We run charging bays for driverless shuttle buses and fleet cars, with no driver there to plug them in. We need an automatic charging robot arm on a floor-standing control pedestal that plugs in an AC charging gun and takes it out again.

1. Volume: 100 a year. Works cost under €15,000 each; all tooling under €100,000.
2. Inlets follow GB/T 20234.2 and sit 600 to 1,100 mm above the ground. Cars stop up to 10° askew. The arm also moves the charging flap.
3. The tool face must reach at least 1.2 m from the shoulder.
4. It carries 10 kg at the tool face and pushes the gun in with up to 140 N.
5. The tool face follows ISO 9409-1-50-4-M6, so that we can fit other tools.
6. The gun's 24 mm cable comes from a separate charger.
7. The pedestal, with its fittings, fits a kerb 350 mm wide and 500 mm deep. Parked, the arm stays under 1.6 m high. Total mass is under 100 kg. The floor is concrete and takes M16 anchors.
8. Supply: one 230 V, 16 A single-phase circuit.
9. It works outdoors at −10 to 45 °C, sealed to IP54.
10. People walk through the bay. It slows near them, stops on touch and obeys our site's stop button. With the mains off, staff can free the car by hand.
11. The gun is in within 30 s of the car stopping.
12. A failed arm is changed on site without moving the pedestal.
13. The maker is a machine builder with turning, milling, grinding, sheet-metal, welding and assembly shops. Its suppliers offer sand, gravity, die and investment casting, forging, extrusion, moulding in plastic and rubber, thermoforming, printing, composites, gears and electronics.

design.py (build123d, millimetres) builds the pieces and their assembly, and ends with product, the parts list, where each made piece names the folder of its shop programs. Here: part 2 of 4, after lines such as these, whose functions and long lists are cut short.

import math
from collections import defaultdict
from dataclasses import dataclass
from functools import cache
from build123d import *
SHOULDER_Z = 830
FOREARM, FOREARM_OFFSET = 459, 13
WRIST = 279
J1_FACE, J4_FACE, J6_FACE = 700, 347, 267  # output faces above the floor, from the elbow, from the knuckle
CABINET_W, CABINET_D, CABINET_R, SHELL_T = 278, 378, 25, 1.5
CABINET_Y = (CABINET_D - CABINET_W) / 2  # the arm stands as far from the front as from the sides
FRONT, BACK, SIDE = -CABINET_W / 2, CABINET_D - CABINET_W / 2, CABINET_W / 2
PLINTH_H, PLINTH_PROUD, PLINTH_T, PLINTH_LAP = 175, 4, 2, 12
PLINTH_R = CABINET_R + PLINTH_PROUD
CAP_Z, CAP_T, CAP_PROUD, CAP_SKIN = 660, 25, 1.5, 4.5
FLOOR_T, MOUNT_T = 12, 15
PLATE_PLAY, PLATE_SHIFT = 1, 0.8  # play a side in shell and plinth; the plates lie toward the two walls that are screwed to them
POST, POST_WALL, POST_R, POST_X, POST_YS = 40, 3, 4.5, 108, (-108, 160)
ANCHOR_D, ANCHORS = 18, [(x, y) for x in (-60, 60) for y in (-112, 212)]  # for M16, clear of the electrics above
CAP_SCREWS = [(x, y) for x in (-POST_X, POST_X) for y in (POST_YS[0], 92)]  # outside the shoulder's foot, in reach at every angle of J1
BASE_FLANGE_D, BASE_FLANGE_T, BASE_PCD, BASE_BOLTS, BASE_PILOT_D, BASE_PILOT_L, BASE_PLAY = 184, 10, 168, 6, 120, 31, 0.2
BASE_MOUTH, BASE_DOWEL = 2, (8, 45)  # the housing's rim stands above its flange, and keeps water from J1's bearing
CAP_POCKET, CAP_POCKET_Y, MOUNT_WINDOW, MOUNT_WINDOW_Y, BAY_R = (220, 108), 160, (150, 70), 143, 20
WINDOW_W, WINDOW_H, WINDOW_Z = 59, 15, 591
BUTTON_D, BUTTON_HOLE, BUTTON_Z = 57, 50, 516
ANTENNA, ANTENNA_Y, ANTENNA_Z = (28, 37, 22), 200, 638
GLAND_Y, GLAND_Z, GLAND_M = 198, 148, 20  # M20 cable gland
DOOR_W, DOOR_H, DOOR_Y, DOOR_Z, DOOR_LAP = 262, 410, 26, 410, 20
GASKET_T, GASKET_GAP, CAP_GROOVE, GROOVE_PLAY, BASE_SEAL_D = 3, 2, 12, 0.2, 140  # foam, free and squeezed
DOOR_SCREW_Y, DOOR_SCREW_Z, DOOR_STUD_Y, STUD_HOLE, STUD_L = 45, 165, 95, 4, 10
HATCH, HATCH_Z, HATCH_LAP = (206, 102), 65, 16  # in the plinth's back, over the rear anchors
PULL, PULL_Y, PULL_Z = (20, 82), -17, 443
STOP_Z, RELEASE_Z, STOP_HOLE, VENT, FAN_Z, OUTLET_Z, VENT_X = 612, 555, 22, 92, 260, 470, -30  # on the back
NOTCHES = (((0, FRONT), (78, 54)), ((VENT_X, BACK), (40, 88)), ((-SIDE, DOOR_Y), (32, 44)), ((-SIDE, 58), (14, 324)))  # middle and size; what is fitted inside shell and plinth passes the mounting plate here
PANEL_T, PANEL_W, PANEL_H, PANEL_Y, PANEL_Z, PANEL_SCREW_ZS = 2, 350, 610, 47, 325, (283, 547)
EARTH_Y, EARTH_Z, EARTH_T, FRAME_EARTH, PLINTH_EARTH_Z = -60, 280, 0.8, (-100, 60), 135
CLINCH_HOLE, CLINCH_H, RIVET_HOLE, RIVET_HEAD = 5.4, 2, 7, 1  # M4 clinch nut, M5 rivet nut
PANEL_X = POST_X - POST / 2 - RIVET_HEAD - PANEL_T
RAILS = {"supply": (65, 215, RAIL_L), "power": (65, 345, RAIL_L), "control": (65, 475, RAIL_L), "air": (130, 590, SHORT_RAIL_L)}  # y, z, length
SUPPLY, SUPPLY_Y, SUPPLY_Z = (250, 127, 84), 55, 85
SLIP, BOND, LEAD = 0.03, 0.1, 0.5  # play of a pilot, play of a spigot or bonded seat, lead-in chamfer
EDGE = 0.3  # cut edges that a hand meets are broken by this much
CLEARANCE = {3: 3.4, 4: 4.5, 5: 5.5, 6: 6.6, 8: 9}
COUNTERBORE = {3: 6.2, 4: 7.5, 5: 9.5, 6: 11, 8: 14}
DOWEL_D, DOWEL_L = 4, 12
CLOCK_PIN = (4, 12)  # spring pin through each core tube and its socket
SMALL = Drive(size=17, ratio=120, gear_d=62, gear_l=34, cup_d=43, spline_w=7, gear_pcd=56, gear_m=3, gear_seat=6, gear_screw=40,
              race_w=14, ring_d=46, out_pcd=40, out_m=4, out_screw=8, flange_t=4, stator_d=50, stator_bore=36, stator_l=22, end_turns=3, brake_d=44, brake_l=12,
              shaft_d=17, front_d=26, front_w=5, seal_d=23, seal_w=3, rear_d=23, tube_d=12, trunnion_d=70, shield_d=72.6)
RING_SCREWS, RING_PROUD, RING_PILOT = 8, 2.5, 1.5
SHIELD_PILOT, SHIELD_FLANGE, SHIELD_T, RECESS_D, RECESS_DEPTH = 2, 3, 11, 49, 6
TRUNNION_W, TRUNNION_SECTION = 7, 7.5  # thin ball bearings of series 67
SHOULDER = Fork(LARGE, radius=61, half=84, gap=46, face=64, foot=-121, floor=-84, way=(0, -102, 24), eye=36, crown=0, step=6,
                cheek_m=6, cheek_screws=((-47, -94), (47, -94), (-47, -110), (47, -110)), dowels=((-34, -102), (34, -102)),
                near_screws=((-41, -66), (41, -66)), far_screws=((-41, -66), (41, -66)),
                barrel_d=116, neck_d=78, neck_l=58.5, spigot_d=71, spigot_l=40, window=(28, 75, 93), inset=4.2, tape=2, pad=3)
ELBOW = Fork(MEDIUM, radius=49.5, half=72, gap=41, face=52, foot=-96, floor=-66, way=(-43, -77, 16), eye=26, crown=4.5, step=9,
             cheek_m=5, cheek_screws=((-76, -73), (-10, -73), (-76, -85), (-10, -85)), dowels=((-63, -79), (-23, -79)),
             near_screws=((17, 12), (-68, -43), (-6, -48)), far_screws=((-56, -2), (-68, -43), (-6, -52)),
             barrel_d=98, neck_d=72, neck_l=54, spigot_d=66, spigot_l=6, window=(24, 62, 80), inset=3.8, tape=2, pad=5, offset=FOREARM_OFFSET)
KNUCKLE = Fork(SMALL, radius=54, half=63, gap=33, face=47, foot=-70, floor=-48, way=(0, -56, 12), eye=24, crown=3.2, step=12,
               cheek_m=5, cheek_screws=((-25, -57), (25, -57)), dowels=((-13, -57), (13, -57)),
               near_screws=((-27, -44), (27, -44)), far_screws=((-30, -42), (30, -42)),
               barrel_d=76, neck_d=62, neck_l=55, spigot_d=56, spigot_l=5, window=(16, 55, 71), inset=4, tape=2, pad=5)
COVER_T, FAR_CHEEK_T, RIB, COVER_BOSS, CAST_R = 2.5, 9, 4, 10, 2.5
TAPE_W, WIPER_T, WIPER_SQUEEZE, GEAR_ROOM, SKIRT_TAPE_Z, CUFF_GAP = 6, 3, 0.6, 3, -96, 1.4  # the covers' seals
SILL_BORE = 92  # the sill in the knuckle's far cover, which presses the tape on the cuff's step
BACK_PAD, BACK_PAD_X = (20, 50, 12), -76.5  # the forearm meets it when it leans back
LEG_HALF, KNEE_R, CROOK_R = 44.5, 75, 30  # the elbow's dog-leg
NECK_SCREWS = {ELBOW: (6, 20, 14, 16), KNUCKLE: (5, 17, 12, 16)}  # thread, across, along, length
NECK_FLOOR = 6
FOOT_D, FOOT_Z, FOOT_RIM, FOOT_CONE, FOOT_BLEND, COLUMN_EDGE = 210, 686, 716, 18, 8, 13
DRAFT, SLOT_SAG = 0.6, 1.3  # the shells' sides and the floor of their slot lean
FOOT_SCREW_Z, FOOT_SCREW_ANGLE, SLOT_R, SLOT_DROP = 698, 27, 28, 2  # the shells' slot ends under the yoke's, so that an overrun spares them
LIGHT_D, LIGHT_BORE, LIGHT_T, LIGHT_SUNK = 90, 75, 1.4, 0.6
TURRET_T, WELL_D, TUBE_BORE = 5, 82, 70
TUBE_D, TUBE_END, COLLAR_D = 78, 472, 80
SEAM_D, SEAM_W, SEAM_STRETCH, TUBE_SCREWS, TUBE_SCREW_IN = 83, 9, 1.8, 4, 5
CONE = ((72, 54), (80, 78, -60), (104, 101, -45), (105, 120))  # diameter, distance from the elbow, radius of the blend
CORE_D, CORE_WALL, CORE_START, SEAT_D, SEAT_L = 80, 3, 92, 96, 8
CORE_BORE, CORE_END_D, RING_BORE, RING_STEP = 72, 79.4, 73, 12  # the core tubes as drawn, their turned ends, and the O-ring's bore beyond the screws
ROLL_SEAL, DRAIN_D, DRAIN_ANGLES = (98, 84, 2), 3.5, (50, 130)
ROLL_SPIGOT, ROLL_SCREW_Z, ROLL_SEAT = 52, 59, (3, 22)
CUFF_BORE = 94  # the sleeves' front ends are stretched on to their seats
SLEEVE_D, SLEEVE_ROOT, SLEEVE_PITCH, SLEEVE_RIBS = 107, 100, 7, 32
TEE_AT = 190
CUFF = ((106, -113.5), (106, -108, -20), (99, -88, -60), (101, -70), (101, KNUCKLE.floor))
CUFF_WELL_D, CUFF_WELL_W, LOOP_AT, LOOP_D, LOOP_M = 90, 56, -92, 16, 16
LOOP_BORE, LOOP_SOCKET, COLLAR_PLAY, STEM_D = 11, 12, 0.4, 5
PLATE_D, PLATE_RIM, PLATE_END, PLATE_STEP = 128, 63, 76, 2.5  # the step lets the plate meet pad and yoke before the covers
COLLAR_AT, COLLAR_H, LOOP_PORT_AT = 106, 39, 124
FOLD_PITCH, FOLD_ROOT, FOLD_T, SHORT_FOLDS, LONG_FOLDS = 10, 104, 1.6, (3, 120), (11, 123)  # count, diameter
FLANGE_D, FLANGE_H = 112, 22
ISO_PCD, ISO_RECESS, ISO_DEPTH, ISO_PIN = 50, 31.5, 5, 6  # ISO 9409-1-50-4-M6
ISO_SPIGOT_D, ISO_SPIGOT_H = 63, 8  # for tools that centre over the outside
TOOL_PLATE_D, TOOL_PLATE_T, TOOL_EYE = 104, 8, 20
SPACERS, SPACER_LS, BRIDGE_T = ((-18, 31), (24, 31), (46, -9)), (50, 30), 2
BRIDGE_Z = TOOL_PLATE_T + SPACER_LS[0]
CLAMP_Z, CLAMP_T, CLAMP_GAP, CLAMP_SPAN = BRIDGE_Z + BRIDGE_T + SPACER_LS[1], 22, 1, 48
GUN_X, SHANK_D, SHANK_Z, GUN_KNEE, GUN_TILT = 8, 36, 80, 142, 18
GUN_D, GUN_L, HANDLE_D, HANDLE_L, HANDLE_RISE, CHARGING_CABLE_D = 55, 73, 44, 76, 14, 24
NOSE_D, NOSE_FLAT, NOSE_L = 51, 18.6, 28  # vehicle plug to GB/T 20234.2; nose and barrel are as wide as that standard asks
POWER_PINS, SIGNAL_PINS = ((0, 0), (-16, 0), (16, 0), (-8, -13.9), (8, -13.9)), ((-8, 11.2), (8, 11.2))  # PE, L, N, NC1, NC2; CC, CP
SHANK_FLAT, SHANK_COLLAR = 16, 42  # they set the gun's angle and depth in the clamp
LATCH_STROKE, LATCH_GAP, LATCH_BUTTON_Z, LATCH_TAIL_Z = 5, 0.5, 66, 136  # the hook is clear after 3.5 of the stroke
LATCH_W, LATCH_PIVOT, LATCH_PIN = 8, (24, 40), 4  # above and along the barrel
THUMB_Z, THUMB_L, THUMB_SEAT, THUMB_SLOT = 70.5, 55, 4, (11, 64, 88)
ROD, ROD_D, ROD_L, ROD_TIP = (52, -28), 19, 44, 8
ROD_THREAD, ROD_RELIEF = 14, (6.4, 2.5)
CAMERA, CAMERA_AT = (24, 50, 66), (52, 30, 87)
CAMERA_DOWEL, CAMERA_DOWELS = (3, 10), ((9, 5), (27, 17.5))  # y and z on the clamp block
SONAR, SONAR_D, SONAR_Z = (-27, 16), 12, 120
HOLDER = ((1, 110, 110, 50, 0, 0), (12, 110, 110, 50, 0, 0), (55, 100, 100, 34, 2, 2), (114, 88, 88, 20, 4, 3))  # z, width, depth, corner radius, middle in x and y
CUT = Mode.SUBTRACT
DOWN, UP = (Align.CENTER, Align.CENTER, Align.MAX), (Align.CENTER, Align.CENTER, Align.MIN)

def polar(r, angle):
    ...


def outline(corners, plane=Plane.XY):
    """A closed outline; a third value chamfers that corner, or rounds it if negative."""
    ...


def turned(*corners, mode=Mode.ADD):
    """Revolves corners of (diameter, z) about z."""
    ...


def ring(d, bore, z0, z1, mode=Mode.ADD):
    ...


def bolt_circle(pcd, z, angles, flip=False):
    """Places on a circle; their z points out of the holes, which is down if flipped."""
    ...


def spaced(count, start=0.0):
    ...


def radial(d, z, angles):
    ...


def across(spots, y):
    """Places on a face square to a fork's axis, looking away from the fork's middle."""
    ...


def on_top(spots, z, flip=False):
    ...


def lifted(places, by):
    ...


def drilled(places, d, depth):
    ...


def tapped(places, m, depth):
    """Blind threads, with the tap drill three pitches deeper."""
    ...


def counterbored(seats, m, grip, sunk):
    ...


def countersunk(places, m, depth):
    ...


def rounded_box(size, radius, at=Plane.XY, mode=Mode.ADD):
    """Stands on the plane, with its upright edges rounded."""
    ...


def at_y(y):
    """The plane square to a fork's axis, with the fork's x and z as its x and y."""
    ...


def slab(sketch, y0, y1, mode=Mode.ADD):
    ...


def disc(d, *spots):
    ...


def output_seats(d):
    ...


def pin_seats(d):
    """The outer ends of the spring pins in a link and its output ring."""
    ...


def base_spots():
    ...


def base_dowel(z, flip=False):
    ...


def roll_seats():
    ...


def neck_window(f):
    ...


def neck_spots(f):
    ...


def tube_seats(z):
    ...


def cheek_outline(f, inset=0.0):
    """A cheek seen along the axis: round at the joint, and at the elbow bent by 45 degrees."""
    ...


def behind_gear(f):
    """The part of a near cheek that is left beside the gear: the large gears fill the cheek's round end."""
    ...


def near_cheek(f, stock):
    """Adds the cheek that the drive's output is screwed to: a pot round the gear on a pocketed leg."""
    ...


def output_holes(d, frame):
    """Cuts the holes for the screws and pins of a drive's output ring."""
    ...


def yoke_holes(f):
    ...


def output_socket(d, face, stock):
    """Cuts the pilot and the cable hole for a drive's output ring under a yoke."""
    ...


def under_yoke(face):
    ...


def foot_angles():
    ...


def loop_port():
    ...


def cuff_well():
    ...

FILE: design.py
@cache
def wrist_casting(stock=0.0):
    f, face = KNUCKLE, J4_FACE - FOREARM
    with BuildPart() as p:
        turned((0, CUFF[0][1]), *CUFF, (0, f.floor))
        extrude(Plane(loop_port()) * disc(LOOP_M + 8), -7)
        with Locations((0, f.gap + stock, f.foot + COVER_T + 0.5)):
            Box(120, 40, 40, align=(Align.CENTER, Align.MIN, Align.MIN), mode=CUT)
        near_cheek(f, stock)
        extrude(Plane.XY.offset(face + SMALL.cheek_t) * cuff_well(), f.floor - face - SMALL.cheek_t, mode=CUT)
        with BuildSketch(Plane.XY.offset(CUFF[0][1])) as pockets:
            Circle(CUFF_WELL_D / 2)
            Rectangle(CUFF_WELL_D, CUFF_WELL_W + 2 * RIB, mode=CUT)
            fillet([v for v in pockets.vertices() if abs(v.X) > 1], CAST_R)
        extrude(amount=f.foot - 2 - CUFF[0][1], mode=CUT)
        output_socket(SMALL, face, stock)
    return p.part


@cache
def make_wrist_yoke():
    with BuildPart() as p:
        add(wrist_casting())
        yoke_holes(KNUCKLE)
        output_holes(SMALL, under_yoke(J4_FACE - FOREARM))
        drilled([loop_port()], LOOP_M, 13)
    return p.part


def trunnion_bearing(d):
    return d.trunnion_d, d.trunnion_d + 2 * TRUNNION_SECTION, TRUNNION_W


def far_cheek_outline(f):
    with BuildSketch() as s:
        add(cheek_outline(f, f.inset))
        with Locations((0, f.foot + 1)):
            Rectangle(300, 20, align=(Align.CENTER, Align.MAX), mode=CUT)
    return s.sketch


@cache
def make_far_cheek(f):
    """Lies on z = 0 with its outer face, the fork's x and z as its x and y."""
    seat, width = trunnion_bearing(f.drive)[1] + SLIP, TRUNNION_W
    with BuildPart() as p:
        extrude(far_cheek_outline(f), FAR_CHEEK_T)
        turned((0, 0), (seat - 5, 0), (seat - 5, FAR_CHEEK_T - width), (seat, FAR_CHEEK_T - width), (seat, FAR_CHEEK_T - 0.3), (seat + 0.6, FAR_CHEEK_T), (0, FAR_CHEEK_T), mode=CUT)
        counterbored(on_top(f.cheek_screws, FAR_CHEEK_T - 3, flip=True), f.cheek_m, 3, FAR_CHEEK_T - 3)
        drilled(on_top(f.dowels, FAR_CHEEK_T), DOWEL_D, FAR_CHEEK_T)
        drilled(on_top(f.far_screws, FAR_CHEEK_T), 3, FAR_CHEEK_T)
    return p.part


def pad_outline(f):
    with BuildSketch() as s:
        if f is SHOULDER:
            RectangleRounded(2 * (f.radius - f.inset), 2 * f.gap - 1, 2)
            RectangleRounded(2 * f.radius, 2 * (f.gap - SLOT_R), 2)
        elif f is ELBOW:
            RectangleRounded(2 * LEG_HALF - 2, 2 * f.gap - 1, 3)
        else:
            Circle(f.radius)
            Rectangle(2 * f.radius, 2 * f.gap - 1, mode=Mode.INTERSECT)
    return s.sketch


@cache
def make_stop_pad(f):
    """Closes the floor of a fork's slot; the next link meets it just past its range."""
    with BuildPart() as p:
        extrude(pad_outline(f), f.pad)
    return p.part


@cache
def make_back_pad():
    with BuildPart() as p:
        rounded_box(BACK_PAD, 3)
    return p.part


@cache
def make_wiper(f):
    """Closed-cell foam that fills the near cover's open side round the gear; the gear's outer ring turns in its greased bore."""
    wall = COVER_T + f.gap * math.tan(math.radians(DRAFT)) * (f is SHOULDER)
    with BuildPart() as p:
        with BuildSketch():
            if f is not KNUCKLE:
                add(cheek_outline(f, wall - WIPER_SQUEEZE) - behind_gear(f))
            Circle((f.drive.gear_d + GEAR_ROOM) / 2)
            Circle(f.drive.gear_d / 2 - WIPER_SQUEEZE, mode=CUT)
        extrude(amount=WIPER_T)
    return p.part


def tape_band(f, side):
    """Adds foam tape round the edge of a cheek."""
    band = cheek_outline(f, f.inset - f.tape) - cheek_outline(f, f.inset)
    slab(band & behind_gear(f) if side < 0 and f is not KNUCKLE else band, *sorted((side * (f.gap + 0.5), side * (f.gap + 0.5 + TAPE_W))))


def cuff_tape(side, step):
    """Lies round the cuff under the knuckle's near cover, and on the cuff's step under the far one."""
    f, outside = KNUCKLE, CUFF[-1][0] + 2 * KNUCKLE.tape
    with BuildPart() as p:
        if side < 0:
            ring(outside, CUFF[-1][0], step - 1, step - 1 + TAPE_W)
            split(bisect_by=at_y(-f.gap - 0.5), keep=Keep.TOP)
        else:
            ring(outside, outside - 2 * TAPE_W, step, step + f.tape)
            split(bisect_by=at_y(f.gap + 0.5 + TAPE_W), keep=Keep.BOTTOM)
        slab(cheek_outline(f, f.inset), *sorted((side * f.gap, side * (f.gap + FAR_CHEEK_T))), CUT)
    return p.part


@cache
def make_cover_tape(f, side):
    """Seals a crowned cover to its cheek, and at the knuckle to the cuff."""
    step = f.foot + COVER_T + 0.5
    with BuildPart() as p:
        tape_band(f, side)
        if f is KNUCKLE:
            ring(CUFF[-1][0], 0, f.foot - 1, f.floor if side < 0 else step, CUT)
            add(cuff_tape(side, step))
    return p.part


@cache
def make_shoulder_tape():
    """Runs from the wiper down the near cheek, along both sides of the yoke and over the far cheek. Below it the foot is a hood that drains."""
    f = SHOULDER
    with BuildPart() as p:
        for side in (-1, 1):
            tape_band(f, side)
            with Locations((side * (f.radius - f.inset + f.tape / 2), 0, SKIRT_TAPE_Z)):
                Box(f.tape, 2 * f.gap + 2, TAPE_W, align=UP)
        split(bisect_by=Plane.XY.offset(SKIRT_TAPE_Z), keep=Keep.TOP)
    return p.part


def dome(f, side, wall=0.0):
    """A crowned cover's outer body, or with wall the room in it."""
    reach, high, sections = f.radius - wall, f.half - f.gap - wall, []
    for share in (0, 0.0002, 0.004, 0.02, 0.06, 0.12, 0.21, 0.33, 0.46, 0.6, 0.74):
        rise = (1 - (1 - share) ** f.crown) ** (1 / f.crown)
        sections.append(at_y(side * (f.gap + high * rise)) * cheek_outline(f, wall + reach * share).face())
    with BuildPart() as p:
        loft(sections)
    return p.part


def cover_seats(f, side):
    """Where a cover's screws bear: on the floors of its wells."""
    return across(f.near_screws, -f.outer - COVER_T) if side < 0 else across(f.far_screws, f.gap + FAR_CHEEK_T + COVER_T)


def cover_bosses(f, side):
    with BuildPart() as p:
        with Locations(*lifted(cover_seats(f, side), -COVER_T)):
            Cone(COVER_BOSS / 2, COVER_BOSS / 2 + 0.5, 40, align=UP)
    return p.part


def screw_wells(seats):
    drilled(seats, CLEARANCE[3], COVER_T)
    with Locations(*seats):
        Cone(COUNTERBORE[3] / 2, COUNTERBORE[3] / 2 + 0.45, 40, align=UP, mode=CUT)


def cover_sill(z):
    """Stands behind the knuckle's far cheek, one wall thick above z."""
    f = KNUCKLE
    with BuildPart() as p:
        ring(2 * (f.half + f.radius), SILL_BORE, f.foot, z + COVER_T)
        split(bisect_by=at_y(f.gap + FAR_CHEEK_T + 0.5), keep=Keep.BOTTOM)
    return p.part


@cache
def make_side_cover(f, side):
    room, sill_z = dome(f, side, COVER_T) - cover_bosses(f, side), f.foot + COVER_T + 0.5 + CUFF_GAP
    with BuildPart() as p:
        add(dome(f, side))
        add(room - cover_sill(sill_z) if f is KNUCKLE and side > 0 else room, mode=CUT)
        screw_wells(cover_seats(f, side))
        if f is KNUCKLE:
            ring(CUFF[-1][0] + 2 * CUFF_GAP, 0, f.foot - 1, f.foot + 12 if side < 0 else sill_z, CUT)
    return p.part


@cache
def shoulder_skin(side, wall=0.0):
    """The foot and the column on it, with draft toward one side."""
    f, rim = SHOULDER, FOOT_RIM - SHOULDER_Z - wall
    apex = rim + (FOOT_D / 2 - 30) * math.tan(math.radians(FOOT_CONE))
    with BuildPart() as p:
        extrude(at_y(-side * f.gap) * cheek_outline(f, wall - f.gap * math.tan(math.radians(DRAFT))), f.gap + f.half - wall, dir=(0, side, 0), taper=DRAFT)
        fillet([e for e in p.edges() if abs(e.center().Y) > f.gap - 1 and e.center().Z > f.foot + 2], COLUMN_EDGE - wall)
        turned((0, FOOT_Z - SHOULDER_Z), (FOOT_D - 2 * wall, FOOT_Z - SHOULDER_Z), (FOOT_D - 2 * wall, rim, wall - 4), (60, apex), (0, apex))
        fillet([e for e in p.edges() if rim + 0.5 < e.bounding_box().min.Z and e.bounding_box().max.Z < apex], FOOT_BLEND + wall)
    return p.part


def foot_seats(side):
    return radial(FOOT_D, FOOT_SCREW_Z - SHOULDER_Z, [a for a in foot_angles() if side * math.sin(math.radians(a)) > 0])


def shoulder_slot():
    f, floor = SHOULDER, SHOULDER.floor - SLOT_DROP
    return outline([(-f.gap, floor + SLOT_SAG, -SLOT_R), (0, floor - SLOT_SAG), (f.gap, floor + SLOT_SAG, -SLOT_R), (f.gap, 100), (-f.gap, 100)], Plane.YZ)


@cache
def shoulder_moulding(side):
    f = SHOULDER
    with BuildPart() as p:
        add(shoulder_skin(side))
        add(shoulder_skin(side, COVER_T) - cover_bosses(f, side), mode=CUT)
        split(bisect_by=at_y(side * 0.1), keep=Keep.TOP if side < 0 else Keep.BOTTOM)
        extrude(shoulder_slot(), 100, both=True, mode=CUT)
        slab(disc(LIGHT_D + 0.4) - disc(LIGHT_BORE - 0.4), side * (f.half - LIGHT_SUNK), side * f.half, CUT)
        drilled(across([(0, -(LIGHT_D + LIGHT_BORE) / 4)], side * f.half), 4, COVER_T)
        screw_wells(cover_seats(f, side))
    return p.part


@cache
def make_shoulder_shell(side):
    with BuildPart() as p:
        add(shoulder_moulding(side))
        drilled(foot_seats(side), CLEARANCE[3], COVER_T + 1)
    return p.part


@cache
def make_light_ring():
    with BuildPart() as p:
        turned((LIGHT_BORE, 0), (LIGHT_D, 0), (LIGHT_D, LIGHT_T, 0.6), (LIGHT_BORE, LIGHT_T, 0.6))
    return p.part


# ================================================================ Links
@cache
def make_upper_arm_tube():
    """Both ends are bored for their spigots."""
    z0, bore, deep = SHOULDER.neck_l, SHOULDER.spigot_d, SHOULDER.spigot_l + 1
    with BuildPart() as p:
        turned((bore, z0, LEAD), (TUBE_D, z0), (TUBE_D, z0 + SEAM_W), (COLLAR_D - 0.2, z0 + SEAM_W), (COLLAR_D - 0.2, z0 + SEAM_W + 3), (TUBE_D, z0 + SEAM_W + 10), (TUBE_D, TUBE_END),
               (bore, TUBE_END, LEAD), (bore, TUBE_END - deep), (TUBE_BORE, TUBE_END - deep - 1), (TUBE_BORE, z0 + deep + 1), (bore, z0 + deep))
        countersunk(tube_seats(z0 + TUBE_SCREW_IN) + tube_seats(TUBE_END - TUBE_SCREW_IN), 3, 5)
    return p.part


@cache
def make_seam_ring():
    """Stretched over the screws at each end of the upper arm."""
    with BuildPart() as p:
        turned((TUBE_D - SEAM_STRETCH, 0), (SEAM_D, 0, -1), (SEAM_D, SEAM_W, -1), (TUBE_D - SEAM_STRETCH, SEAM_W))
    return p.part


def neck_seats(f):
    return on_top(neck_spots(f), f.neck_l + f.spigot_l + NECK_FLOOR)


def clock_seat(z):
    """The spring pin through a sleeve's seat that begins at z, and through the core tube in it."""
    return radial(SEAT_D, z + SEAT_L / 2, [0])


def neck_socket(f):
    """Cuts the holes in the floor that is screwed to a barrel's neck."""
    drilled(neck_seats(f), CLEARANCE[NECK_SCREWS[f][0]], NECK_FLOOR)
    extrude(Plane.XY.offset(f.neck_l + f.spigot_l) * neck_window(f), NECK_FLOOR, mode=CUT)


@cache
def make_forearm_cone():
    f, end = ELBOW, CONE[-1][1]
    floor = f.neck_l + f.spigot_l
    with BuildPart() as p:
        turned((0, floor), (f.spigot_d, floor), (f.spigot_d, f.neck_l + 0.2, LEAD), (CONE[0][0], f.neck_l + 0.2, EDGE), *CONE[1:-1], (*CONE[-1], EDGE), (SEAT_D, end), (SEAT_D, end + SEAT_L, 1),
               (CORE_END_D + BOND, end + SEAT_L, LEAD), (CORE_END_D + BOND, CORE_START), (CORE_BORE, CORE_START), (64, floor + NECK_FLOOR + 4), (64, floor + NECK_FLOOR), (0, floor + NECK_FLOOR))
        neck_socket(f)
        drilled(clock_seat(end), *CLOCK_PIN)
    return p.part


def core_tube(z0, seat, face):
    """Adds a tube from z0 to a roll housing whose output lies at face. It is turned for its socket and bored in two steps, so that the O-ring clears the screw holes and meets a ramp."""
    end, bore = face - ROLL_SPIGOT, CORE_D - 2 * CORE_WALL
    ramp, deep = end - RING_STEP - 0.2, face - SMALL.rear_z - SHIELD_FLANGE - 1
    turned((CORE_BORE, z0, LEAD), (CORE_END_D, z0, LEAD), (CORE_END_D, seat + SEAT_L + 0.5), (CORE_D, seat + SEAT_L + 1.5), (CORE_D, end, 0.3), (bore, end, LEAD),
           (bore, ramp), (RING_BORE, ramp - 2), (RING_BORE, deep), (CORE_BORE, deep - 1))
    countersunk([under_yoke(face) * s for s in roll_seats()], 4, CORE_WALL + 2)
    drilled(clock_seat(seat), CLOCK_PIN[0], CLOCK_PIN[1] + 1)


def stem_seat(z, angle):
    """An air fitting on the inside of a core tube."""
    return radial(CORE_BORE - 0.6, z, [angle])[0] * Rot(180, 0, 0)


def tee_seat():
    return stem_seat(TEE_AT, -90)


def nipple_seat():
    return stem_seat(LOOP_PORT_AT, 90)


@cache
def make_forearm_tube():
    with BuildPart() as p:
        core_tube(CORE_START, CONE[-1][1], J4_FACE)
        drilled(radial(CORE_D + 2, TEE_AT, [-90]), STEM_D, 6)
    return p.part


@cache
def make_air_tee():
    """Its stem feeds the sleeve through the tube's wall."""
    with BuildPart() as p:
        turned((0, -6), (STEM_D - 0.05, -6), (STEM_D - 0.05, 0), (6, 0), (6, 10), (0, 10))
        with Locations(Pos(0, 0, 10)):
            Cylinder(4, 26, rotation=(0, 90, 0))
            Cylinder(1.25, 26, rotation=(0, 90, 0), mode=CUT)
        ring(2.4, 0, -6, 10, CUT)
    return p.part


@cache
def make_air_nipple():
    """Ends the air tube: a push-in socket whose stem is sealed through the wrist tube into the collar's chamber."""
    with BuildPart() as p:
        turned((2.4, -8), (STEM_D - 0.05, -8), (STEM_D - 0.05, 0), (9, 0), (9, 14, 1), (4, 14), (4, 3), (2.4, 3))
    return p.part


@cache
def make_forearm_sleeve():
    ribs, length = [], SLEEVE_RIBS * SLEEVE_PITCH
    for z in (k * SLEEVE_PITCH for k in range(SLEEVE_RIBS)):
        ribs += [(SLEEVE_ROOT, z + 0.6), (SLEEVE_D, z + 2.5), (SLEEVE_D, z + SLEEVE_PITCH - 2.5), (SLEEVE_ROOT, z + SLEEVE_PITCH - 0.6)]
    with BuildPart() as p:
        turned((SEAT_D + BOND, 0), (SLEEVE_ROOT, 0), *ribs, (SLEEVE_ROOT, length), (CUFF_BORE, length), (CUFF_BORE, length - 16), (SEAT_D + BOND, length - 22))
    return p.part


@cache
def make_wrist_plate():
    f = KNUCKLE
    floor, top = f.neck_l + f.spigot_l, f.neck_l + 0.2
    with BuildPart() as p:
        turned((0, floor), (f.spigot_d, floor), (f.spigot_d, top, LEAD), (f.neck_d, top), (f.neck_d + 2 * PLATE_STEP, top + PLATE_STEP), (PLATE_D, PLATE_RIM, -4), (PLATE_D, PLATE_END, -3), (SEAT_D, PLATE_END),
               (SEAT_D, PLATE_END + SEAT_L, 1), (CORE_END_D + BOND, PLATE_END + SEAT_L, LEAD), (CORE_END_D + BOND, floor + NECK_FLOOR), (0, floor + NECK_FLOOR))
        neck_socket(f)
        drilled(clock_seat(PLATE_END), *CLOCK_PIN)
    return p.part


@cache
def make_wrist_tube():
    with BuildPart() as p:
        core_tube(KNUCKLE.neck_l + KNUCKLE.spigot_l + NECK_FLOOR, PLATE_END, J6_FACE)
        drilled(radial(CORE_D + 2, LOOP_PORT_AT, [-90]), LOOP_BORE + 3, 7)  # the collar's narrower bore keeps the leads off this edge
        drilled(radial(CORE_D + 2, LOOP_PORT_AT, [90]), STEM_D, 6)
    return p.part


@cache
def make_bellows(folds, d):
    """Thin V folds between a bonded collar and a stretched one; the short one is all collar."""
    length, outer, inner = folds * FOLD_PITCH, [], []
    for z in (FOLD_PITCH * (k + 0.5) for k in range(folds)):
        outer += [(FOLD_ROOT, z - 4), (d, z - 0.8), (d, z + 0.8), (FOLD_ROOT, z + 4)]
        if FOLD_PITCH < z < length - FOLD_PITCH:
            inner += [(FOLD_ROOT - 2 * FOLD_T, z - 2.8), (d - 6, z), (FOLD_ROOT - 2 * FOLD_T, z + 2.8)]
    collar = lambda bore: [(bore, 0), (bore, SEAT_L - 2), (FOLD_ROOT - 2 * FOLD_T, SEAT_L + 2)]
    with BuildPart() as p:
        lining = [*[(size, length - z) for size, z in collar(CUFF_BORE)], *inner[::-1], *collar(SEAT_D + BOND)[::-1]] if folds > 3 else [(SEAT_D + BOND, length), (SEAT_D + BOND, 0)]
        turned((FOLD_ROOT, 0), *outer, (FOLD_ROOT, length), *lining)
    return p.part


def collar_port():
    return radial(PLATE_D - 2, LOOP_PORT_AT, [-90])[0]


@cache
def make_wrist_collar():
    """Its chamber joins both bellows. A closed boss leads the loop across it into the wrist tube, so that the conduit holds no pressure."""
    z0, z1, bore = COLLAR_AT, COLLAR_AT + COLLAR_H, CORE_D + COLLAR_PLAY
    with BuildPart() as chamber:
        ring(PLATE_D - 10, CORE_D + 5, z0 + 3, z1 - 3)
        drilled([collar_port()], LOOP_M + 8, PLATE_D / 2)
    with BuildPart() as p:
        turned((bore, z0 - SEAT_L), (SEAT_D, z0 - SEAT_L, 1), (SEAT_D, z0), (PLATE_D, z0, 2), (PLATE_D, z1, 1), (SEAT_D, z1), (SEAT_D, z1 + SEAT_L, 1), (bore, z1 + SEAT_L, LEAD))
        add(chamber.part, mode=CUT)
        drilled(bolt_circle((CORE_D + SEAT_D) / 2 + 0.5, z1 + SEAT_L, spaced(8, 22.5)), 4, COLLAR_H + 2 * SEAT_L)
        drilled(lifted([collar_port()], 2), 22, 2)
        drilled([collar_port()], LOOP_M + 0.2, LOOP_SOCKET + 0.5)
        drilled([collar_port()], LOOP_BORE, 26)
        drilled(lifted([nipple_seat()], -2), STEM_D + 0.2, 6)
    return p.part


@cache
def make_loop_gland():
    with BuildPart() as p:
        with BuildSketch():
            RegularPolygon(10, 6, major_radius=False)
        extrude(amount=3)
        ring(LOOP_M, 0, -7, 0)
        turned((0, 3), (20, 3), (20, 8, 1.5), (0, 8))
        ring(LOOP_BORE, 0, -7, 8, CUT)
    return p.part


@cache
def make_collar_gland():
    """It points along J5's axis, so that the loop leaves it the same way at every angle of the wrist."""
    with BuildPart() as p:
        turned((LOOP_BORE, -LOOP_SOCKET), (LOOP_M, -LOOP_SOCKET, LEAD), (LOOP_M, 0), (20, 0), (20, 8, 1.5), (LOOP_BORE, 8))
    return p.part


def iso_seats(z):
    return bolt_circle(ISO_PCD, z, spaced(4, 45))


@cache
def make_tool_flange():
    """ISO 9409-1-50-4-M6. z = 0 is the tool's face; the skirt covers J6."""
    d, face = SMALL, J6_FACE - WRIST
    with BuildPart() as p:
        turned((ISO_RECESS, 0, LEAD), (ISO_SPIGOT_D, 0, LEAD), (ISO_SPIGOT_D, -ISO_SPIGOT_H), (FLANGE_D, -ISO_SPIGOT_H, 1.5), (FLANGE_D, -FLANGE_H, 1), (SEAT_D + 3, -FLANGE_H), (SEAT_D + 3, face - RING_PILOT), (d.ring_d + SLIP, face - RING_PILOT, 0.3),
               (d.ring_d + SLIP, face), (TOOL_EYE, face), (TOOL_EYE, -ISO_DEPTH), (ISO_RECESS, -ISO_DEPTH))
        counterbored([under_yoke(face) * s for s in output_seats(d)], d.out_m, d.out_grip, -face - d.out_grip)
        drilled(lifted([under_yoke(face) * s for s in pin_seats(d)], -face - d.cheek_t), d.out_m, -face)
        drilled(iso_seats(0), 6, 14)
        drilled(bolt_circle(ISO_PCD, 0, [0]), ISO_PIN, 7)
        drilled(radial(FLANGE_D, -FLANGE_H + 4.5, [-90]), 4, 8)
        drilled(radial(FLANGE_D, face - ROLL_SEAT[0] - DRAIN_D / 2, DRAIN_ANGLES), DRAIN_D, 8)  # they empty the skirt above the seal
    return p.part


@cache
def make_flange_plug():
    """Plugs the hole in the flange's skirt."""
    with BuildPart() as p:
        turned((0, -5), (4, -5, 0.4), (4, 0, 0.4), (0, 0))
        with BuildSketch():
            RegularPolygon(1, 6, major_radius=False)
        extrude(amount=-2.5, mode=CUT)
    return p.part


# ================================================================ Tool
def holder_seats():
    return radial(HOLDER[0][1] - 1, TOOL_PLATE_T / 2 + 0.5, (90, 180, 270))


@cache
def make_tool_plate():
    with BuildPart() as p:
        turned((TOOL_EYE, 1 - ISO_DEPTH), (ISO_RECESS - SLIP, 1 - ISO_DEPTH, LEAD), (ISO_RECESS - SLIP, 0), (TOOL_PLATE_D, 0), (TOOL_PLATE_D, TOOL_PLATE_T, 1), (TOOL_EYE, TOOL_PLATE_T, 2))
        drilled(iso_seats(TOOL_PLATE_T), CLEARANCE[6], TOOL_PLATE_T)
        drilled(bolt_circle(ISO_PCD, TOOL_PLATE_T, [0]), ISO_PIN + 0.1, TOOL_PLATE_T)
        drilled(on_top(SPACERS, TOOL_PLATE_T), 6, TOOL_PLATE_T)
        tapped(lifted(holder_seats(), -2.5), 3, 7)
    return p.part


def pusher_spots():
    return [(GUN_X + x, 0) for x in (-9, 9)]


@cache
def make_latch_bridge():
    with BuildPart() as p:
        extrude(outline([(-26, 38, -6), (-26, 27, -3), (-15, 22, -4), (-9, -16, -8), (54, -16, -7), (54, -2, -6), (38, 2, -6), (31, 38, -6)]), BRIDGE_T)
        drilled(on_top(SPACERS, BRIDGE_T), CLEARANCE[6], BRIDGE_T)
        drilled(on_top([(GUN_X, 0)], BRIDGE_T), 8, BRIDGE_T)
        drilled(on_top(pusher_spots(), BRIDGE_T), CLEARANCE[3], BRIDGE_T)
    return p.part


@cache
def make_pusher_case():
    with BuildPart() as p:
        turned((0, -30), (26, -30, 1.5), (26, 0), (6.1, 0), (6.1, -22), (0, -22))
        drilled(on_top([(x - GUN_X, y) for x, y in pusher_spots()], 0), 3, 6)
    return p.part


@cache
def make_pusher_rod():
    with BuildPart() as p:
        turned((0, -22), (6, -22), (6, LATCH_BUTTON_Z - LATCH_GAP - BRIDGE_Z, 1), (0, LATCH_BUTTON_Z - LATCH_GAP - BRIDGE_Z))
    return p.part


def clamp_seats():
    return across([(GUN_X + i * CLAMP_SPAN / 2, CLAMP_T / 2) for i in (-1, 1)], -16)


def camera_seats():
    return [Pos(CAMERA_AT[0] + CAMERA[0] / 2 - 4.5, CAMERA_AT[1] + y, CLAMP_T / 2) * Rot(0, 90, 0) for y in (-12, -2)]


def camera_dowels():
    return [Pos(CAMERA_AT[0] - CAMERA[0] / 2, y, z) * Rot(0, 90, 0) for y, z in CAMERA_DOWELS]


def clamp_block_outline():
    left, (x, y) = CAMERA_AT[0] - CAMERA[0] / 2, ROD
    arm = GUN_X + CLAMP_SPAN / 2 + 7
    return outline([(-36, CLAMP_GAP / 2, -2), (arm, CLAMP_GAP / 2, -3.5), (arm, y - 8, -6), (x + 7, y - 8, -7), (x + 7, 0, -8), (left, 0, -3.5), (left, 39, -8), (-25, 39, -8), (-36, 22, -8)])


@cache
def make_clamp_block():
    with BuildPart() as p:
        extrude(clamp_block_outline(), CLAMP_T)
        drilled(on_top([(GUN_X, 0)], CLAMP_T), SHANK_D, CLAMP_T)
        counterbored(on_top(SPACERS, CLAMP_T - 7), 6, CLAMP_T - 7, 7)
        drilled(on_top([ROD], CLAMP_T), 8, CLAMP_T)
        drilled(on_top([SONAR], CLAMP_T), SONAR_D, CLAMP_T)
        tapped(lifted(clamp_seats(), -16 - CLAMP_GAP / 2), 5, 10)
        tapped(lifted(camera_seats(), 4.5 - CAMERA[0]), 3, 6.5)
        drilled(camera_dowels(), CAMERA_DOWEL[0], CAMERA_DOWEL[1] / 2)
    return p.part


def clamp_cap_outline():
    x0, x1 = GUN_X - CLAMP_SPAN / 2 - 6, GUN_X + CLAMP_SPAN / 2 + 6
    return outline([(x0, -CLAMP_GAP / 2), (x0, -16, -1), (x0 + 12, -16, -5), (x0 + 20, -24, -6), (x1 - 20, -24, -6), (x1 - 12, -16, -5), (x1, -16, -1), (x1, -CLAMP_GAP / 2)])


@cache
def make_clamp_cap():
    """Bears on the shank's flat, and so sets the gun's angle."""
    with BuildPart() as p:
        extrude(clamp_cap_outline(), CLAMP_T)
        with BuildSketch() as room:
            with Locations((GUN_X, 0)):
                Circle(SHANK_D / 2 + 0.3)
                Rectangle(2 * SHANK_D, 2 * SHANK_FLAT, mode=Mode.INTERSECT)
            fillet(room.vertices().group_by(Axis.Y)[0], 5)
        extrude(amount=CLAMP_T, mode=CUT)
        drilled(clamp_seats(), CLEARANCE[5], 16)
    return p.part


@cache
def make_flap_rod():
    relief, long = ROD_RELIEF
    with BuildPart() as p:
        turned((0, -ROD_THREAD), (8, -ROD_THREAD, 1), (8, -long), (relief, -long), (relief, 0), (ROD_D, 0, LEAD), (ROD_D, ROD_L, LEAD), (10, ROD_L), (10, ROD_L + 4, LEAD), (0, ROD_L + 4))
        drilled(radial(ROD_D, 8, [90]), 4.1, ROD_D)
    return p.part


@cache
def make_rod_tip():
    with BuildPart() as p:
        turned((10.1, 0), (ROD_D, 0), (ROD_D - 1, ROD_TIP, -3.5), (4, ROD_TIP), (2.5, ROD_TIP + 5, -0.8), (0, ROD_TIP + 5), (0, 4.2), (10.1, 4.2))
    return p.part


@cache
def make_camera():
    w, depth, h = CAMERA
    with BuildPart() as p:
        Box(w, depth, h)
        fillet(p.edges().filter_by(Axis.X), 6)
        chamfer(p.faces().sort_by(Axis.X)[-1].edges(), 3)
        drilled(on_top([(0, -13), (0, 13)], h / 2), 11, 1.5)
        block = Pos(-CAMERA_AT[0], -CAMERA_AT[1], CLAMP_Z - CAMERA_AT[2])
        counterbored([block * s for s in camera_seats()], 3, w, 4.5)
        drilled([block * s for s in lifted(camera_dowels(), 6)], CAMERA_DOWEL[0] + SLIP, 6)
    return p.part


@cache
def make_sonar():
    with BuildPart() as p:
        turned((0, -46), (SONAR_D - 3, -46), (SONAR_D - 3, -38), (SONAR_D, -38), (SONAR_D, 0, 0.8), (0, 0))
    return p.part


@cache
def holder_skin(wall=0.0):
    """The holder with its front panel and the rod's sheath."""
    with BuildPart() as p:
        for z, width, depth, radius, x, y in HOLDER:
            with BuildSketch(Plane.XY.offset(z)):
                with Locations((x, y)):
                    RectangleRounded(width - 2 * wall, depth - 2 * wall, radius - wall)
        loft(ruled=True)
        slab(outline([(-30 + wall, 14 + wall, wall - 16), (24 - wall, 14 + wall, wall - 16), (24 - wall, 92 - wall, -4), (-30 + wall, 92 - wall, -4)]), -56.5 + wall, -20)
        with BuildSketch(Plane.XY.offset(HOLDER[0][0])):
            with Locations((ROD[0] - 12, ROD[1] + 16)):
                RectangleRounded(45 - 2 * wall, 57 - 2 * wall, 11 - wall)
        extrude(amount=HOLDER[-1][0] - HOLDER[0][0])
    return p.part


@cache
def make_holder_cover():
    with BuildPart() as p:
        add(holder_skin())
        add(holder_skin(COVER_T), mode=CUT)
        with Locations((CAMERA_AT[0], CAMERA_AT[1], CAMERA_AT[2] + 5)):
            Box(CAMERA[0] + 1, CAMERA[1] + 1, CAMERA[2] + 11, mode=CUT)
        slab(disc(HANDLE_D + 8, (GUN_X, GUN_KNEE - 10)), -60, -20, CUT)
        wide, low, high = THUMB_SLOT
        rounded_box((wide, high - low, 15), 2, at_y(-45).shift_origin((GUN_X, -45, (low + high) / 2)), CUT)
        drilled(lifted([Pos(0, 0, CLAMP_Z) * s for s in clamp_seats()], 45), 6.5, 30)
        counterbored(holder_seats(), 3, 3, 1)
        drilled(on_top([ROD], HOLDER[-1][0]), ROD_D + 1, COVER_T)
    return p.part


def nose_plane(along=0.0):
    return Plane((0, 0, GUN_KNEE), x_dir=(1, 0, 0), z_dir=(0, *polar(1, 90 - GUN_TILT))).offset(along)


def handle_plane(along=0.0):
    return Plane((0, 0, GUN_KNEE), x_dir=(1, 0, 0), z_dir=(0, *polar(1, 180 + HANDLE_RISE))).offset(along)


def on_barrel(above, along):
    """A point over the gun's barrel, as y and z."""
    return tuple(nose_plane().from_local_coords((0, above, along)))[1:]


def latch_pin(d, length, mode=Mode.ADD):
    with Locations((0, *on_barrel(*LATCH_PIVOT))):
        Cylinder(d / 2, length, rotation=(0, 90, 0), mode=mode)

@cache
def make_gun_body():
    stop, seat = CLAMP_Z + 10 + LATCH_STROKE, CLAMP_Z + CLAMP_T
    with BuildPart() as barrel:
        turned((0, -20), (GUN_D - 12, -20, -14), (GUN_D + 1, 22, -80), (GUN_D, 34), (GUN_D - 1, GUN_L, 1), (0, GUN_L))
    with BuildPart() as handle:
        turned((0, 0), (HANDLE_D - 4, 0), (HANDLE_D, 30), (HANDLE_D, HANDLE_L - 14), (HANDLE_D + 6, HANDLE_L - 12), (HANDLE_D + 6, HANDLE_L - 4, 2), (HANDLE_D - 4, HANDLE_L - 4), (HANDLE_D - 4, HANDLE_L, 1), (0, HANDLE_L))
    with BuildPart() as p:
        turned((0, SHANK_Z), (SHANK_D, SHANK_Z, 2), (SHANK_D, seat), (SHANK_COLLAR, seat), (SHANK_COLLAR, seat + 3), (SHANK_D, seat + 6), (SHANK_D, GUN_KNEE - 8), (0, GUN_KNEE - 8))
        with Locations((0, -SHANK_FLAT, SHANK_Z)):
            Box(SHANK_D, 5, seat - SHANK_Z, align=(Align.CENTER, Align.MAX, Align.MIN), mode=CUT)
        add(nose_plane() * barrel.part)
        add(handle_plane() * handle.part)
        turned((0, SHANK_Z), (10.1, SHANK_Z), (10.1, stop), (4.2, stop), (4.2, LATCH_TAIL_Z), (0, LATCH_TAIL_Z), mode=CUT)
        slot = [(-12, LATCH_TAIL_Z - 1), (14, LATCH_TAIL_Z - 1), *(on_barrel(*c) for c in ((40, 40), (40, GUN_L + 1), (25, GUN_L + 1), (25, 54), (15, 48))), (-12, LATCH_TAIL_Z + 17)]
        extrude(outline(slot, Plane.YZ), LATCH_W / 2 + 0.2, both=True, mode=CUT)
        latch_pin(LATCH_PIN, LATCH_W + 1)
    return p.part


@cache
def make_gun_nose():
    """GB/T 20234.2 vehicle plug: a keying flat under the latch, five pins of 6 and two of 3, each in its well."""
    with BuildPart() as p:
        turned((0, 0), (NOSE_D, 0), (NOSE_D, NOSE_L, 1), (0, NOSE_L))
        with Locations((0, NOSE_FLAT, 0)):
            Box(NOSE_D, 10, NOSE_L, align=(Align.CENTER, Align.MIN, Align.MIN), mode=CUT)
        for spots, well, pin in ((POWER_PINS, 13.5, 6), (SIGNAL_PINS, 9.5, 3)):
            drilled(on_top(spots, NOSE_L), well, NOSE_L - 2)
            with Locations(*on_top(spots, 2)):
                Cylinder(pin / 2, NOSE_L - 8, align=UP)
    return p.part


@cache
def make_gun_latch():
    """A sprung rocker: the button lifts its tail, and its hook leaves the inlet's catch."""
    tip = GUN_L + 20
    arm = ((27, 28), (31, 40), (31, tip), (28, tip), (22.5, tip - 8), (22.5, tip - 10), (27, tip - 10), (27, 52), (19, 44))
    with BuildPart() as p:
        extrude(outline([(-4, LATCH_TAIL_Z), (12, LATCH_TAIL_Z), *(on_barrel(*c) for c in arm), (-4, LATCH_TAIL_Z + 7)], Plane.YZ), LATCH_W / 2, both=True)
        latch_pin(LATCH_PIN + 0.1, LATCH_W, CUT)
    return p.part


@cache
def make_gun_relief():
    with BuildPart() as p:
        turned((0, 0), (HANDLE_D - 9, 0), (CHARGING_CABLE_D + 5, 8, -2), (0, 8))
    return p.part


def thumb_seat():
    """The pin that reaches from the latch button through the holder's slot, to free the gun by hand."""
    return across([(0, THUMB_Z)], -THUMB_SEAT)[0]


@cache
def make_gun_button():
    with BuildPart() as p:
        turned((0, LATCH_BUTTON_Z), (10, LATCH_BUTTON_Z, LEAD), (10, CLAMP_Z + 10), (4, CLAMP_Z + 10), (4, LATCH_TAIL_Z, 1), (0, LATCH_TAIL_Z))
        drilled(lifted([thumb_seat()], 2), 8.4, 2)
        drilled([thumb_seat()], 4, 7.5)
    return p.part


# ================================================================ Pedestal
def plan(proud, radius=None):
    """The pedestal from above, larger all round than the shell by proud."""
    with BuildSketch() as s:
        with Locations((0, CABINET_Y)):
            RectangleRounded(CABINET_W + 2 * proud, CABINET_D + 2 * proud, radius or CABINET_R + proud)
    return s.sketch


def wall(name, along, z, proud=0.0):
    """A place on the outside of a wall, looking out, with its y up."""
    origin, out = {"front": ((along, FRONT - proud, z), (0, -1, 0)), "back": ((along, BACK + proud, z), (0, 1, 0)),
                   "left": ((-SIDE - proud, along, z), (-1, 0, 0)), "right": ((SIDE + proud, along, z), (1, 0, 0))}[name]
    return Plane(origin, x_dir=Vector(0, 0, 1).cross(Vector(out)), z_dir=out).location


def rim_seats(z, proud=0.0):
    return [wall("back", x, z, proud) for x in (-70, 70)] + [wall("right", y, z, proud) for y in (-20, 110)]


def door_spots():
    """The door's screws, from its middle."""
    side, end = (DOOR_W - DOOR_LAP) / 2, (DOOR_H - DOOR_LAP) / 2
    return [(i * side, j * DOOR_SCREW_Z) for i in (-1, 1) for j in (-1, 0, 1)] + [(i * DOOR_SCREW_Y, j * end) for i in (-1, 1) for j in (-1, 1)]


def stud_spots():
    """The door hangs on two studs while its screws are out."""
    return [(i * DOOR_STUD_Y, (DOOR_H - DOOR_LAP) / 2) for i in (-1, 1)]


def hatch_spots():
    return [(i * (HATCH[0] - HATCH_LAP) / 2, j * (HATCH[1] - HATCH_LAP) / 2) for i in (-1, 0, 1) for j in (-1, 1)]


def on_door(spots, proud):
    return [wall("left", DOOR_Y, DOOR_Z, proud) * Pos(*s) for s in spots]


def on_hatch(spots, proud):
    return [wall("back", 0, HATCH_Z, PLINTH_PROUD + proud) * Pos(*s) for s in spots]


def earth_seats():
    """Where the plinth, the shell and the door take their earth lugs: on clinch nuts, looking in."""
    spots = {"Plinth": wall("back", VENT_X, PLINTH_EARTH_Z, PLINTH_PROUD - PLINTH_T), "Shell": wall("left", DOOR_Y, DOOR_Z + (DOOR_LAP - DOOR_H) / 2, -SHELL_T),
             "Service door": wall("left", DOOR_Y + 80, DOOR_Z - 130, GASKET_GAP)}
    return {name: spot * Rot(180, 0, 0) for name, spot in spots.items()}


def outside_of(name, thickness):
    return earth_seats()[name] * Rot(180, 0, 0) * Pos(0, 0, thickness)


def inner_plate(proud, radius, thickness):
    """Adds a plate with play inside a wall, and the threads for that wall's screws."""
    extrude(Pos(PLATE_SHIFT, PLATE_SHIFT) * plan(proud - PLATE_PLAY, radius + PLATE_PLAY), thickness)
    tapped(rim_seats(thickness / 2, proud - PLATE_PLAY + PLATE_SHIFT), 4, 10)


@cache
def make_floor_plate():
    with BuildPart() as p:
        inner_plate(PLINTH_PROUD - PLINTH_T, PLINTH_R - PLINTH_T, FLOOR_T)
        drilled(on_top(ANCHORS, FLOOR_T), ANCHOR_D, FLOOR_T)
    return p.part


def post_length():
    return CAP_Z - MOUNT_T - FLOOR_T


def panel_seats():
    return [Pos(PANEL_X, y, z) * Rot(0, -90, 0) for y in POST_YS for z in PANEL_SCREW_ZS]


@cache
def make_post():
    """All four are drilled alike, so that any takes the equipment plate."""
    with BuildPart() as p:
        rounded_box((POST, POST, post_length()), POST_R)
        rounded_box((POST - 2 * POST_WALL, POST - 2 * POST_WALL, post_length()), POST_R - POST_WALL, mode=CUT)
        drilled([Pos(-POST_X, -POST_YS[0], -FLOOR_T) * s for s in lifted(panel_seats()[:2], -PANEL_T - RIVET_HEAD)], RIVET_HOLE, POST_WALL + 1)
    return p.part


@cache
def make_rivet_nut():  # drawn without the bulge that setting gives it
    with BuildPart() as p:
        turned((5, -11), (RIVET_HOLE, -11, 0.4), (RIVET_HOLE, 0), (10, 0), (10, RIVET_HEAD), (5, RIVET_HEAD))
    return p.part


@cache
def make_mounting_plate():
    with BuildPart() as p:
        inner_plate(-SHELL_T, CABINET_R - SHELL_T, MOUNT_T)
        turned((0, 0), (BASE_PILOT_D, 0), (BASE_PILOT_D, MOUNT_T - 0.3), (BASE_PILOT_D + 0.6, MOUNT_T), (0, MOUNT_T), mode=CUT)
        rounded_box((*MOUNT_WINDOW, MOUNT_T), BAY_R, Plane((0, MOUNT_WINDOW_Y, 0)), CUT)
        drilled(on_top(CAP_SCREWS, MOUNT_T), 8, MOUNT_T)
        drilled(base_dowel(MOUNT_T), BASE_DOWEL[0], MOUNT_T)
        drilled(on_top([FRAME_EARTH], MOUNT_T), 4, MOUNT_T)
        for middle, size in NOTCHES:
            rounded_box((*size, MOUNT_T), 3, Plane((*middle, 0)), CUT)
    return p.part


def plinth_openings():
    """Each with its place, and its diameter or its width, height and corner radius."""
    return [(wall("left", GLAND_Y, GLAND_Z, PLINTH_PROUD), GLAND_M + 0.4), (wall("back", 0, HATCH_Z, PLINTH_PROUD), (*(size - 2 * HATCH_LAP for size in HATCH), 10)),
            *[(s, CLINCH_HOLE) for s in [*on_hatch(hatch_spots(), 0), outside_of("Plinth", PLINTH_T)]], *[(s, CLEARANCE[4]) for s in rim_seats(FLOOR_T / 2, PLINTH_PROUD)]]


def shell_openings():
    return [(wall("front", 0, WINDOW_Z), (WINDOW_W, WINDOW_H, WINDOW_H / 2 - 0.1)), (wall("front", 0, BUTTON_Z), BUTTON_HOLE + 0.4),
            (wall("left", DOOR_Y, DOOR_Z), (DOOR_W - 2 * DOOR_LAP, DOOR_H - 2 * DOOR_LAP, 10)), (wall("left", ANTENNA_Y, ANTENNA_Z - 4), 6),
            *[(wall("back", VENT_X, z), STOP_HOLE + 0.4) for z in (STOP_Z, RELEASE_Z)], *[(wall("back", VENT_X, z), (VENT, VENT, 2)) for z in (FAN_Z, OUTLET_Z)],
            *[(s, CLINCH_HOLE) for s in [*on_door(door_spots(), 0), outside_of("Shell", SHELL_T)]], *[(s, STUD_HOLE) for s in on_door(stud_spots(), 0)],
            *[(s, CLEARANCE[4]) for s in rim_seats(CAP_Z - MOUNT_T / 2)]]


def wrapped_sheet(proud, radius, thickness, z0, z1, openings):
    extrude(Plane.XY.offset(z0) * (plan(proud, radius) - plan(proud - thickness, radius - thickness)), z1 - z0)
    for place, size in openings:
        rounded_box((*size[:2], -thickness), size[2], Plane(place), CUT) if isinstance(size, tuple) else drilled([place], size, thickness)


@cache
def make_plinth():
    with BuildPart() as p:
        wrapped_sheet(PLINTH_PROUD, PLINTH_R, PLINTH_T, 0, PLINTH_H, plinth_openings())
        chamfer(p.faces().sort_by(Axis.Z)[-1].outer_wire().edges(), EDGE)
    return p.part


@cache
def make_shell():
    with BuildPart() as p:
        wrapped_sheet(0, CABINET_R, SHELL_T, PLINTH_H - PLINTH_LAP, CAP_Z, shell_openings())
    return p.part


@cache
def make_plinth_seal():
    with BuildPart() as p:
        extrude(plan(GASKET_T) - plan(0), PLINTH_LAP - 4)
    return p.part


@cache
def make_cap_gasket():
    with BuildPart() as p:
        extrude(plan(0) - plan(2 - CAP_GROOVE), GASKET_T)
    return p.part


@cache
def make_base_seal():
    with BuildPart() as p:
        ring(BASE_SEAL_D, BASE_PILOT_D, 0, GASKET_T)
    return p.part


@cache
def make_top_cap():
    """The base's screws end in it, and its own four hold it to the mounting plate."""
    with BuildPart() as p:
        extrude(plan(CAP_PROUD), CAP_T)
        chamfer(p.faces().sort_by(Axis.Z)[-1].edges(), 1)
        chamfer(p.faces().sort_by(Axis.Z)[0].edges(), EDGE)
        extrude(plan(GROOVE_PLAY) - plan(GROOVE_PLAY - CAP_GROOVE), GASKET_GAP, mode=CUT)
        ring(BASE_PILOT_D + 2 * BASE_PLAY, 0, 0, CAP_T, CUT)
        ring(BASE_SEAL_D + 2, 0, CAP_T - GASKET_GAP, CAP_T, CUT)
        rounded_box((*CAP_POCKET, CAP_T - CAP_SKIN), BAY_R, Plane((0, CAP_POCKET_Y, 0)), CUT)
        tapped(on_top(base_spots(), CAP_T), 8, 17)
        countersunk(on_top(CAP_SCREWS, CAP_T), 8, CAP_T)  # flush, so that the shoulder's shells pass over them
        drilled(base_dowel(CAP_T), BASE_DOWEL[0] + BOND, CAP_T)
    return p.part


@cache
def make_door():
    with BuildPart() as p:
        rounded_box((DOOR_W, DOOR_H, SHELL_T), 12)
        chamfer(p.faces().sort_by(Axis.Z)[-1].edges(), EDGE)
        rounded_box((PULL[0] - 4, PULL[1] - 4, SHELL_T), 4, Plane((DOOR_Y - PULL_Y, PULL_Z - DOOR_Z, 0)), CUT)
        drilled(on_top(door_spots() + stud_spots(), SHELL_T), CLEARANCE[4], SHELL_T)
        drilled([wall("left", DOOR_Y, DOOR_Z, GASKET_GAP).inverse() * outside_of("Service door", SHELL_T)], CLINCH_HOLE, SHELL_T)
    return p.part


def cover_gasket(size, lap, spots):
    """Adds the foam frame under a cover, with holes for its spacers."""
    rounded_box((size[0] - 2, size[1] - 2, GASKET_T), 11)
    rounded_box((size[0] - 2 * lap, size[1] - 2 * lap, GASKET_T), 10, mode=CUT)
    drilled(on_top(spots, GASKET_T), 8, GASKET_T)


@cache
def make_door_gasket():
    with BuildPart() as p:
        cover_gasket((DOOR_W, DOOR_H), DOOR_LAP, door_spots())
        drilled(on_top(stud_spots(), GASKET_T), STUD_HOLE, GASKET_T)
    return p.part


@cache
def make_anchor_hatch():
    with BuildPart() as p:
        rounded_box((*HATCH, SHELL_T), 12)
        drilled(on_top(hatch_spots(), SHELL_T), CLEARANCE[4], SHELL_T)
    return p.part


@cache
def make_hatch_gasket():
    with BuildPart() as p:
        cover_gasket(HATCH, HATCH_LAP, hatch_spots())
    return p.part


@cache
def make_door_spacer():  # sets the gasket's squeeze
    with BuildPart() as p:
        ring(8, 4.3, 0, GASKET_GAP)
    return p.part


def barbs(width, length):
    """Catches on both sides of a body that snaps into the sheet."""
    half = [(width / 2 + 0.7, -SHELL_T), (width / 2, -SHELL_T - 4)]
    extrude(outline(half + [(-x, z) for x, z in half[::-1]], Plane.XZ), length / 2, both=True)


@cache
def make_door_pull():
    with BuildPart() as p:
        rounded_box((*PULL, 1), 6)
        rounded_box((PULL[0] - 4.4, PULL[1] - 4.4, -14), 4)
        barbs(PULL[0] - 4.4, 30)
        rounded_box((PULL[0] - 8, PULL[1] - 8, -13), 3, Plane.XY.offset(1), CUT)
    return p.part


@cache
def make_sensor_window():
    with BuildPart() as p:
        rounded_box((WINDOW_W - 0.4, WINDOW_H - 0.4, -SHELL_T), WINDOW_H / 2 - 0.3)
        rounded_box((WINDOW_W + 14, WINDOW_H + 14, -2), 4, Plane.XY.offset(-SHELL_T))
    return p.part


@cache
def make_presence_sensor():
    with BuildPart() as p:
        rounded_box((WINDOW_W + 6, WINDOW_H + 8, -16), 3)
    return p.part


@cache
def make_start_button():
    with BuildPart() as p:
        turned((0, -24), (30, -24), (30, -12), (BUTTON_HOLE, -12), (BUTTON_HOLE, 0), (BUTTON_D, 0), (BUTTON_D, 2, 1), (BUTTON_D - 6, 2), (BUTTON_D - 7, 1), (40, 1), (39, 2.5, -1), (0, 3))
    return p.part


@cache
def make_stop_button():
    with BuildPart() as p:
        turned((0, -40), (STOP_HOLE - 2, -40), (STOP_HOLE - 2, -12), (STOP_HOLE, -12), (STOP_HOLE, 0), (30, 0), (30, 10), (20, 10), (20, 17), (40, 19), (40, 29, -5), (0, 31))
    return p.part


@cache
def make_release_switch():
    with BuildPart() as p:
        turned((0, -40), (STOP_HOLE - 2, -40), (STOP_HOLE - 2, -12), (STOP_HOLE, -12), (STOP_HOLE, 0), (30, 0), (30, 11, 1), (18, 11), (18, 14, 1), (0, 14))
        with Locations(Pos(0, 0, 14)):
            Box(2, 8, 10, align=DOWN, mode=CUT)
    return p.part


@cache
def make_mains_gland():
    with BuildPart() as p:
        with BuildSketch():
            RegularPolygon(12, 6, major_radius=False)
        extrude(amount=3)
        turned((0, -9), (GLAND_M, -9), (GLAND_M, 7, -3), (0, 7))
        ring(9.2, 0, -9, 7, CUT)
    return p.part


@cache
def make_antenna():
    with BuildPart() as p:
        rounded_box(ANTENNA, 4)
        fillet(p.faces().sort_by(Axis.Z)[-1].edges(), 3)
    return p.part


@cache
def make_vent(depth):
    """A louvred filter, with a fan behind it if deep."""
    with BuildPart() as p:
        rounded_box((VENT + 16, VENT + 16, 5), 4)
        rounded_box((VENT - 0.4, VENT - 0.4, -depth), 2)
        barbs(VENT - 0.4, 30)
        with Locations(Pos(0, 0, 5)):
            with GridLocations(0, 11, 1, 8):
                Box(VENT - 10, 6, 8, align=DOWN, mode=CUT)
        ring(VENT - 12, 30 * (depth > 20), -depth, -3, CUT)
    return p.part


def rail_seats(name):
    y, z, length = RAILS[name]
    return [Pos(PANEL_X - 1, y + i * (length / 2 - 6), z) * Rot(0, -90, 0) for i in (-1, 1)]


def supply_seats():
    return [Pos(PANEL_X - 2, SUPPLY_Y + i * (SUPPLY[0] / 2 + 8), SUPPLY_Z + j * 45) * Rot(0, -90, 0) for i in (-1, 1) for j in (-1, 1)]


def on_panel(y, z, out=0.0):
    """A place on the equipment plate, looking at the door, with its y up."""
    return Plane((PANEL_X - out, y, z), x_dir=(0, -1, 0), z_dir=(-1, 0, 0)).location


def panel_nuts():
    """The clinch nuts behind the equipment plate."""
    seats = [s for name in RAILS for s in rail_seats(name)] + supply_seats() + [on_panel(EARTH_Y, EARTH_Z)]
    return [on_panel(s.position.Y, s.position.Z, -PANEL_T) * Rot(180, 0, 0) for s in seats]


@cache
def make_equipment_plate():
    local = lambda seats: on_top([(PANEL_Y - s.position.Y, s.position.Z - PANEL_Z) for s in seats], PANEL_T)
    with BuildPart() as p:
        rounded_box((PANEL_W, PANEL_H, PANEL_T), 6)
        drilled(local(panel_seats()), CLEARANCE[5], PANEL_T)
        drilled(local(panel_nuts()), CLINCH_HOLE, PANEL_T)
    return p.part


@cache
def make_earth_washer():
    with BuildPart() as p:
        ring(8, 4.3, 0, EARTH_T)
    return p.part


@cache
def make_earth_lug():
    with BuildPart() as p:
        ring(8, 4.3, 0, EARTH_T)
        with Locations((0, 8, 0)):
            Box(4, 10, EARTH_T, align=UP)
        with Locations((0, 12, 2.2)):
            Cylinder(2.1, 8, rotation=(90, 0, 0))
    return p.part
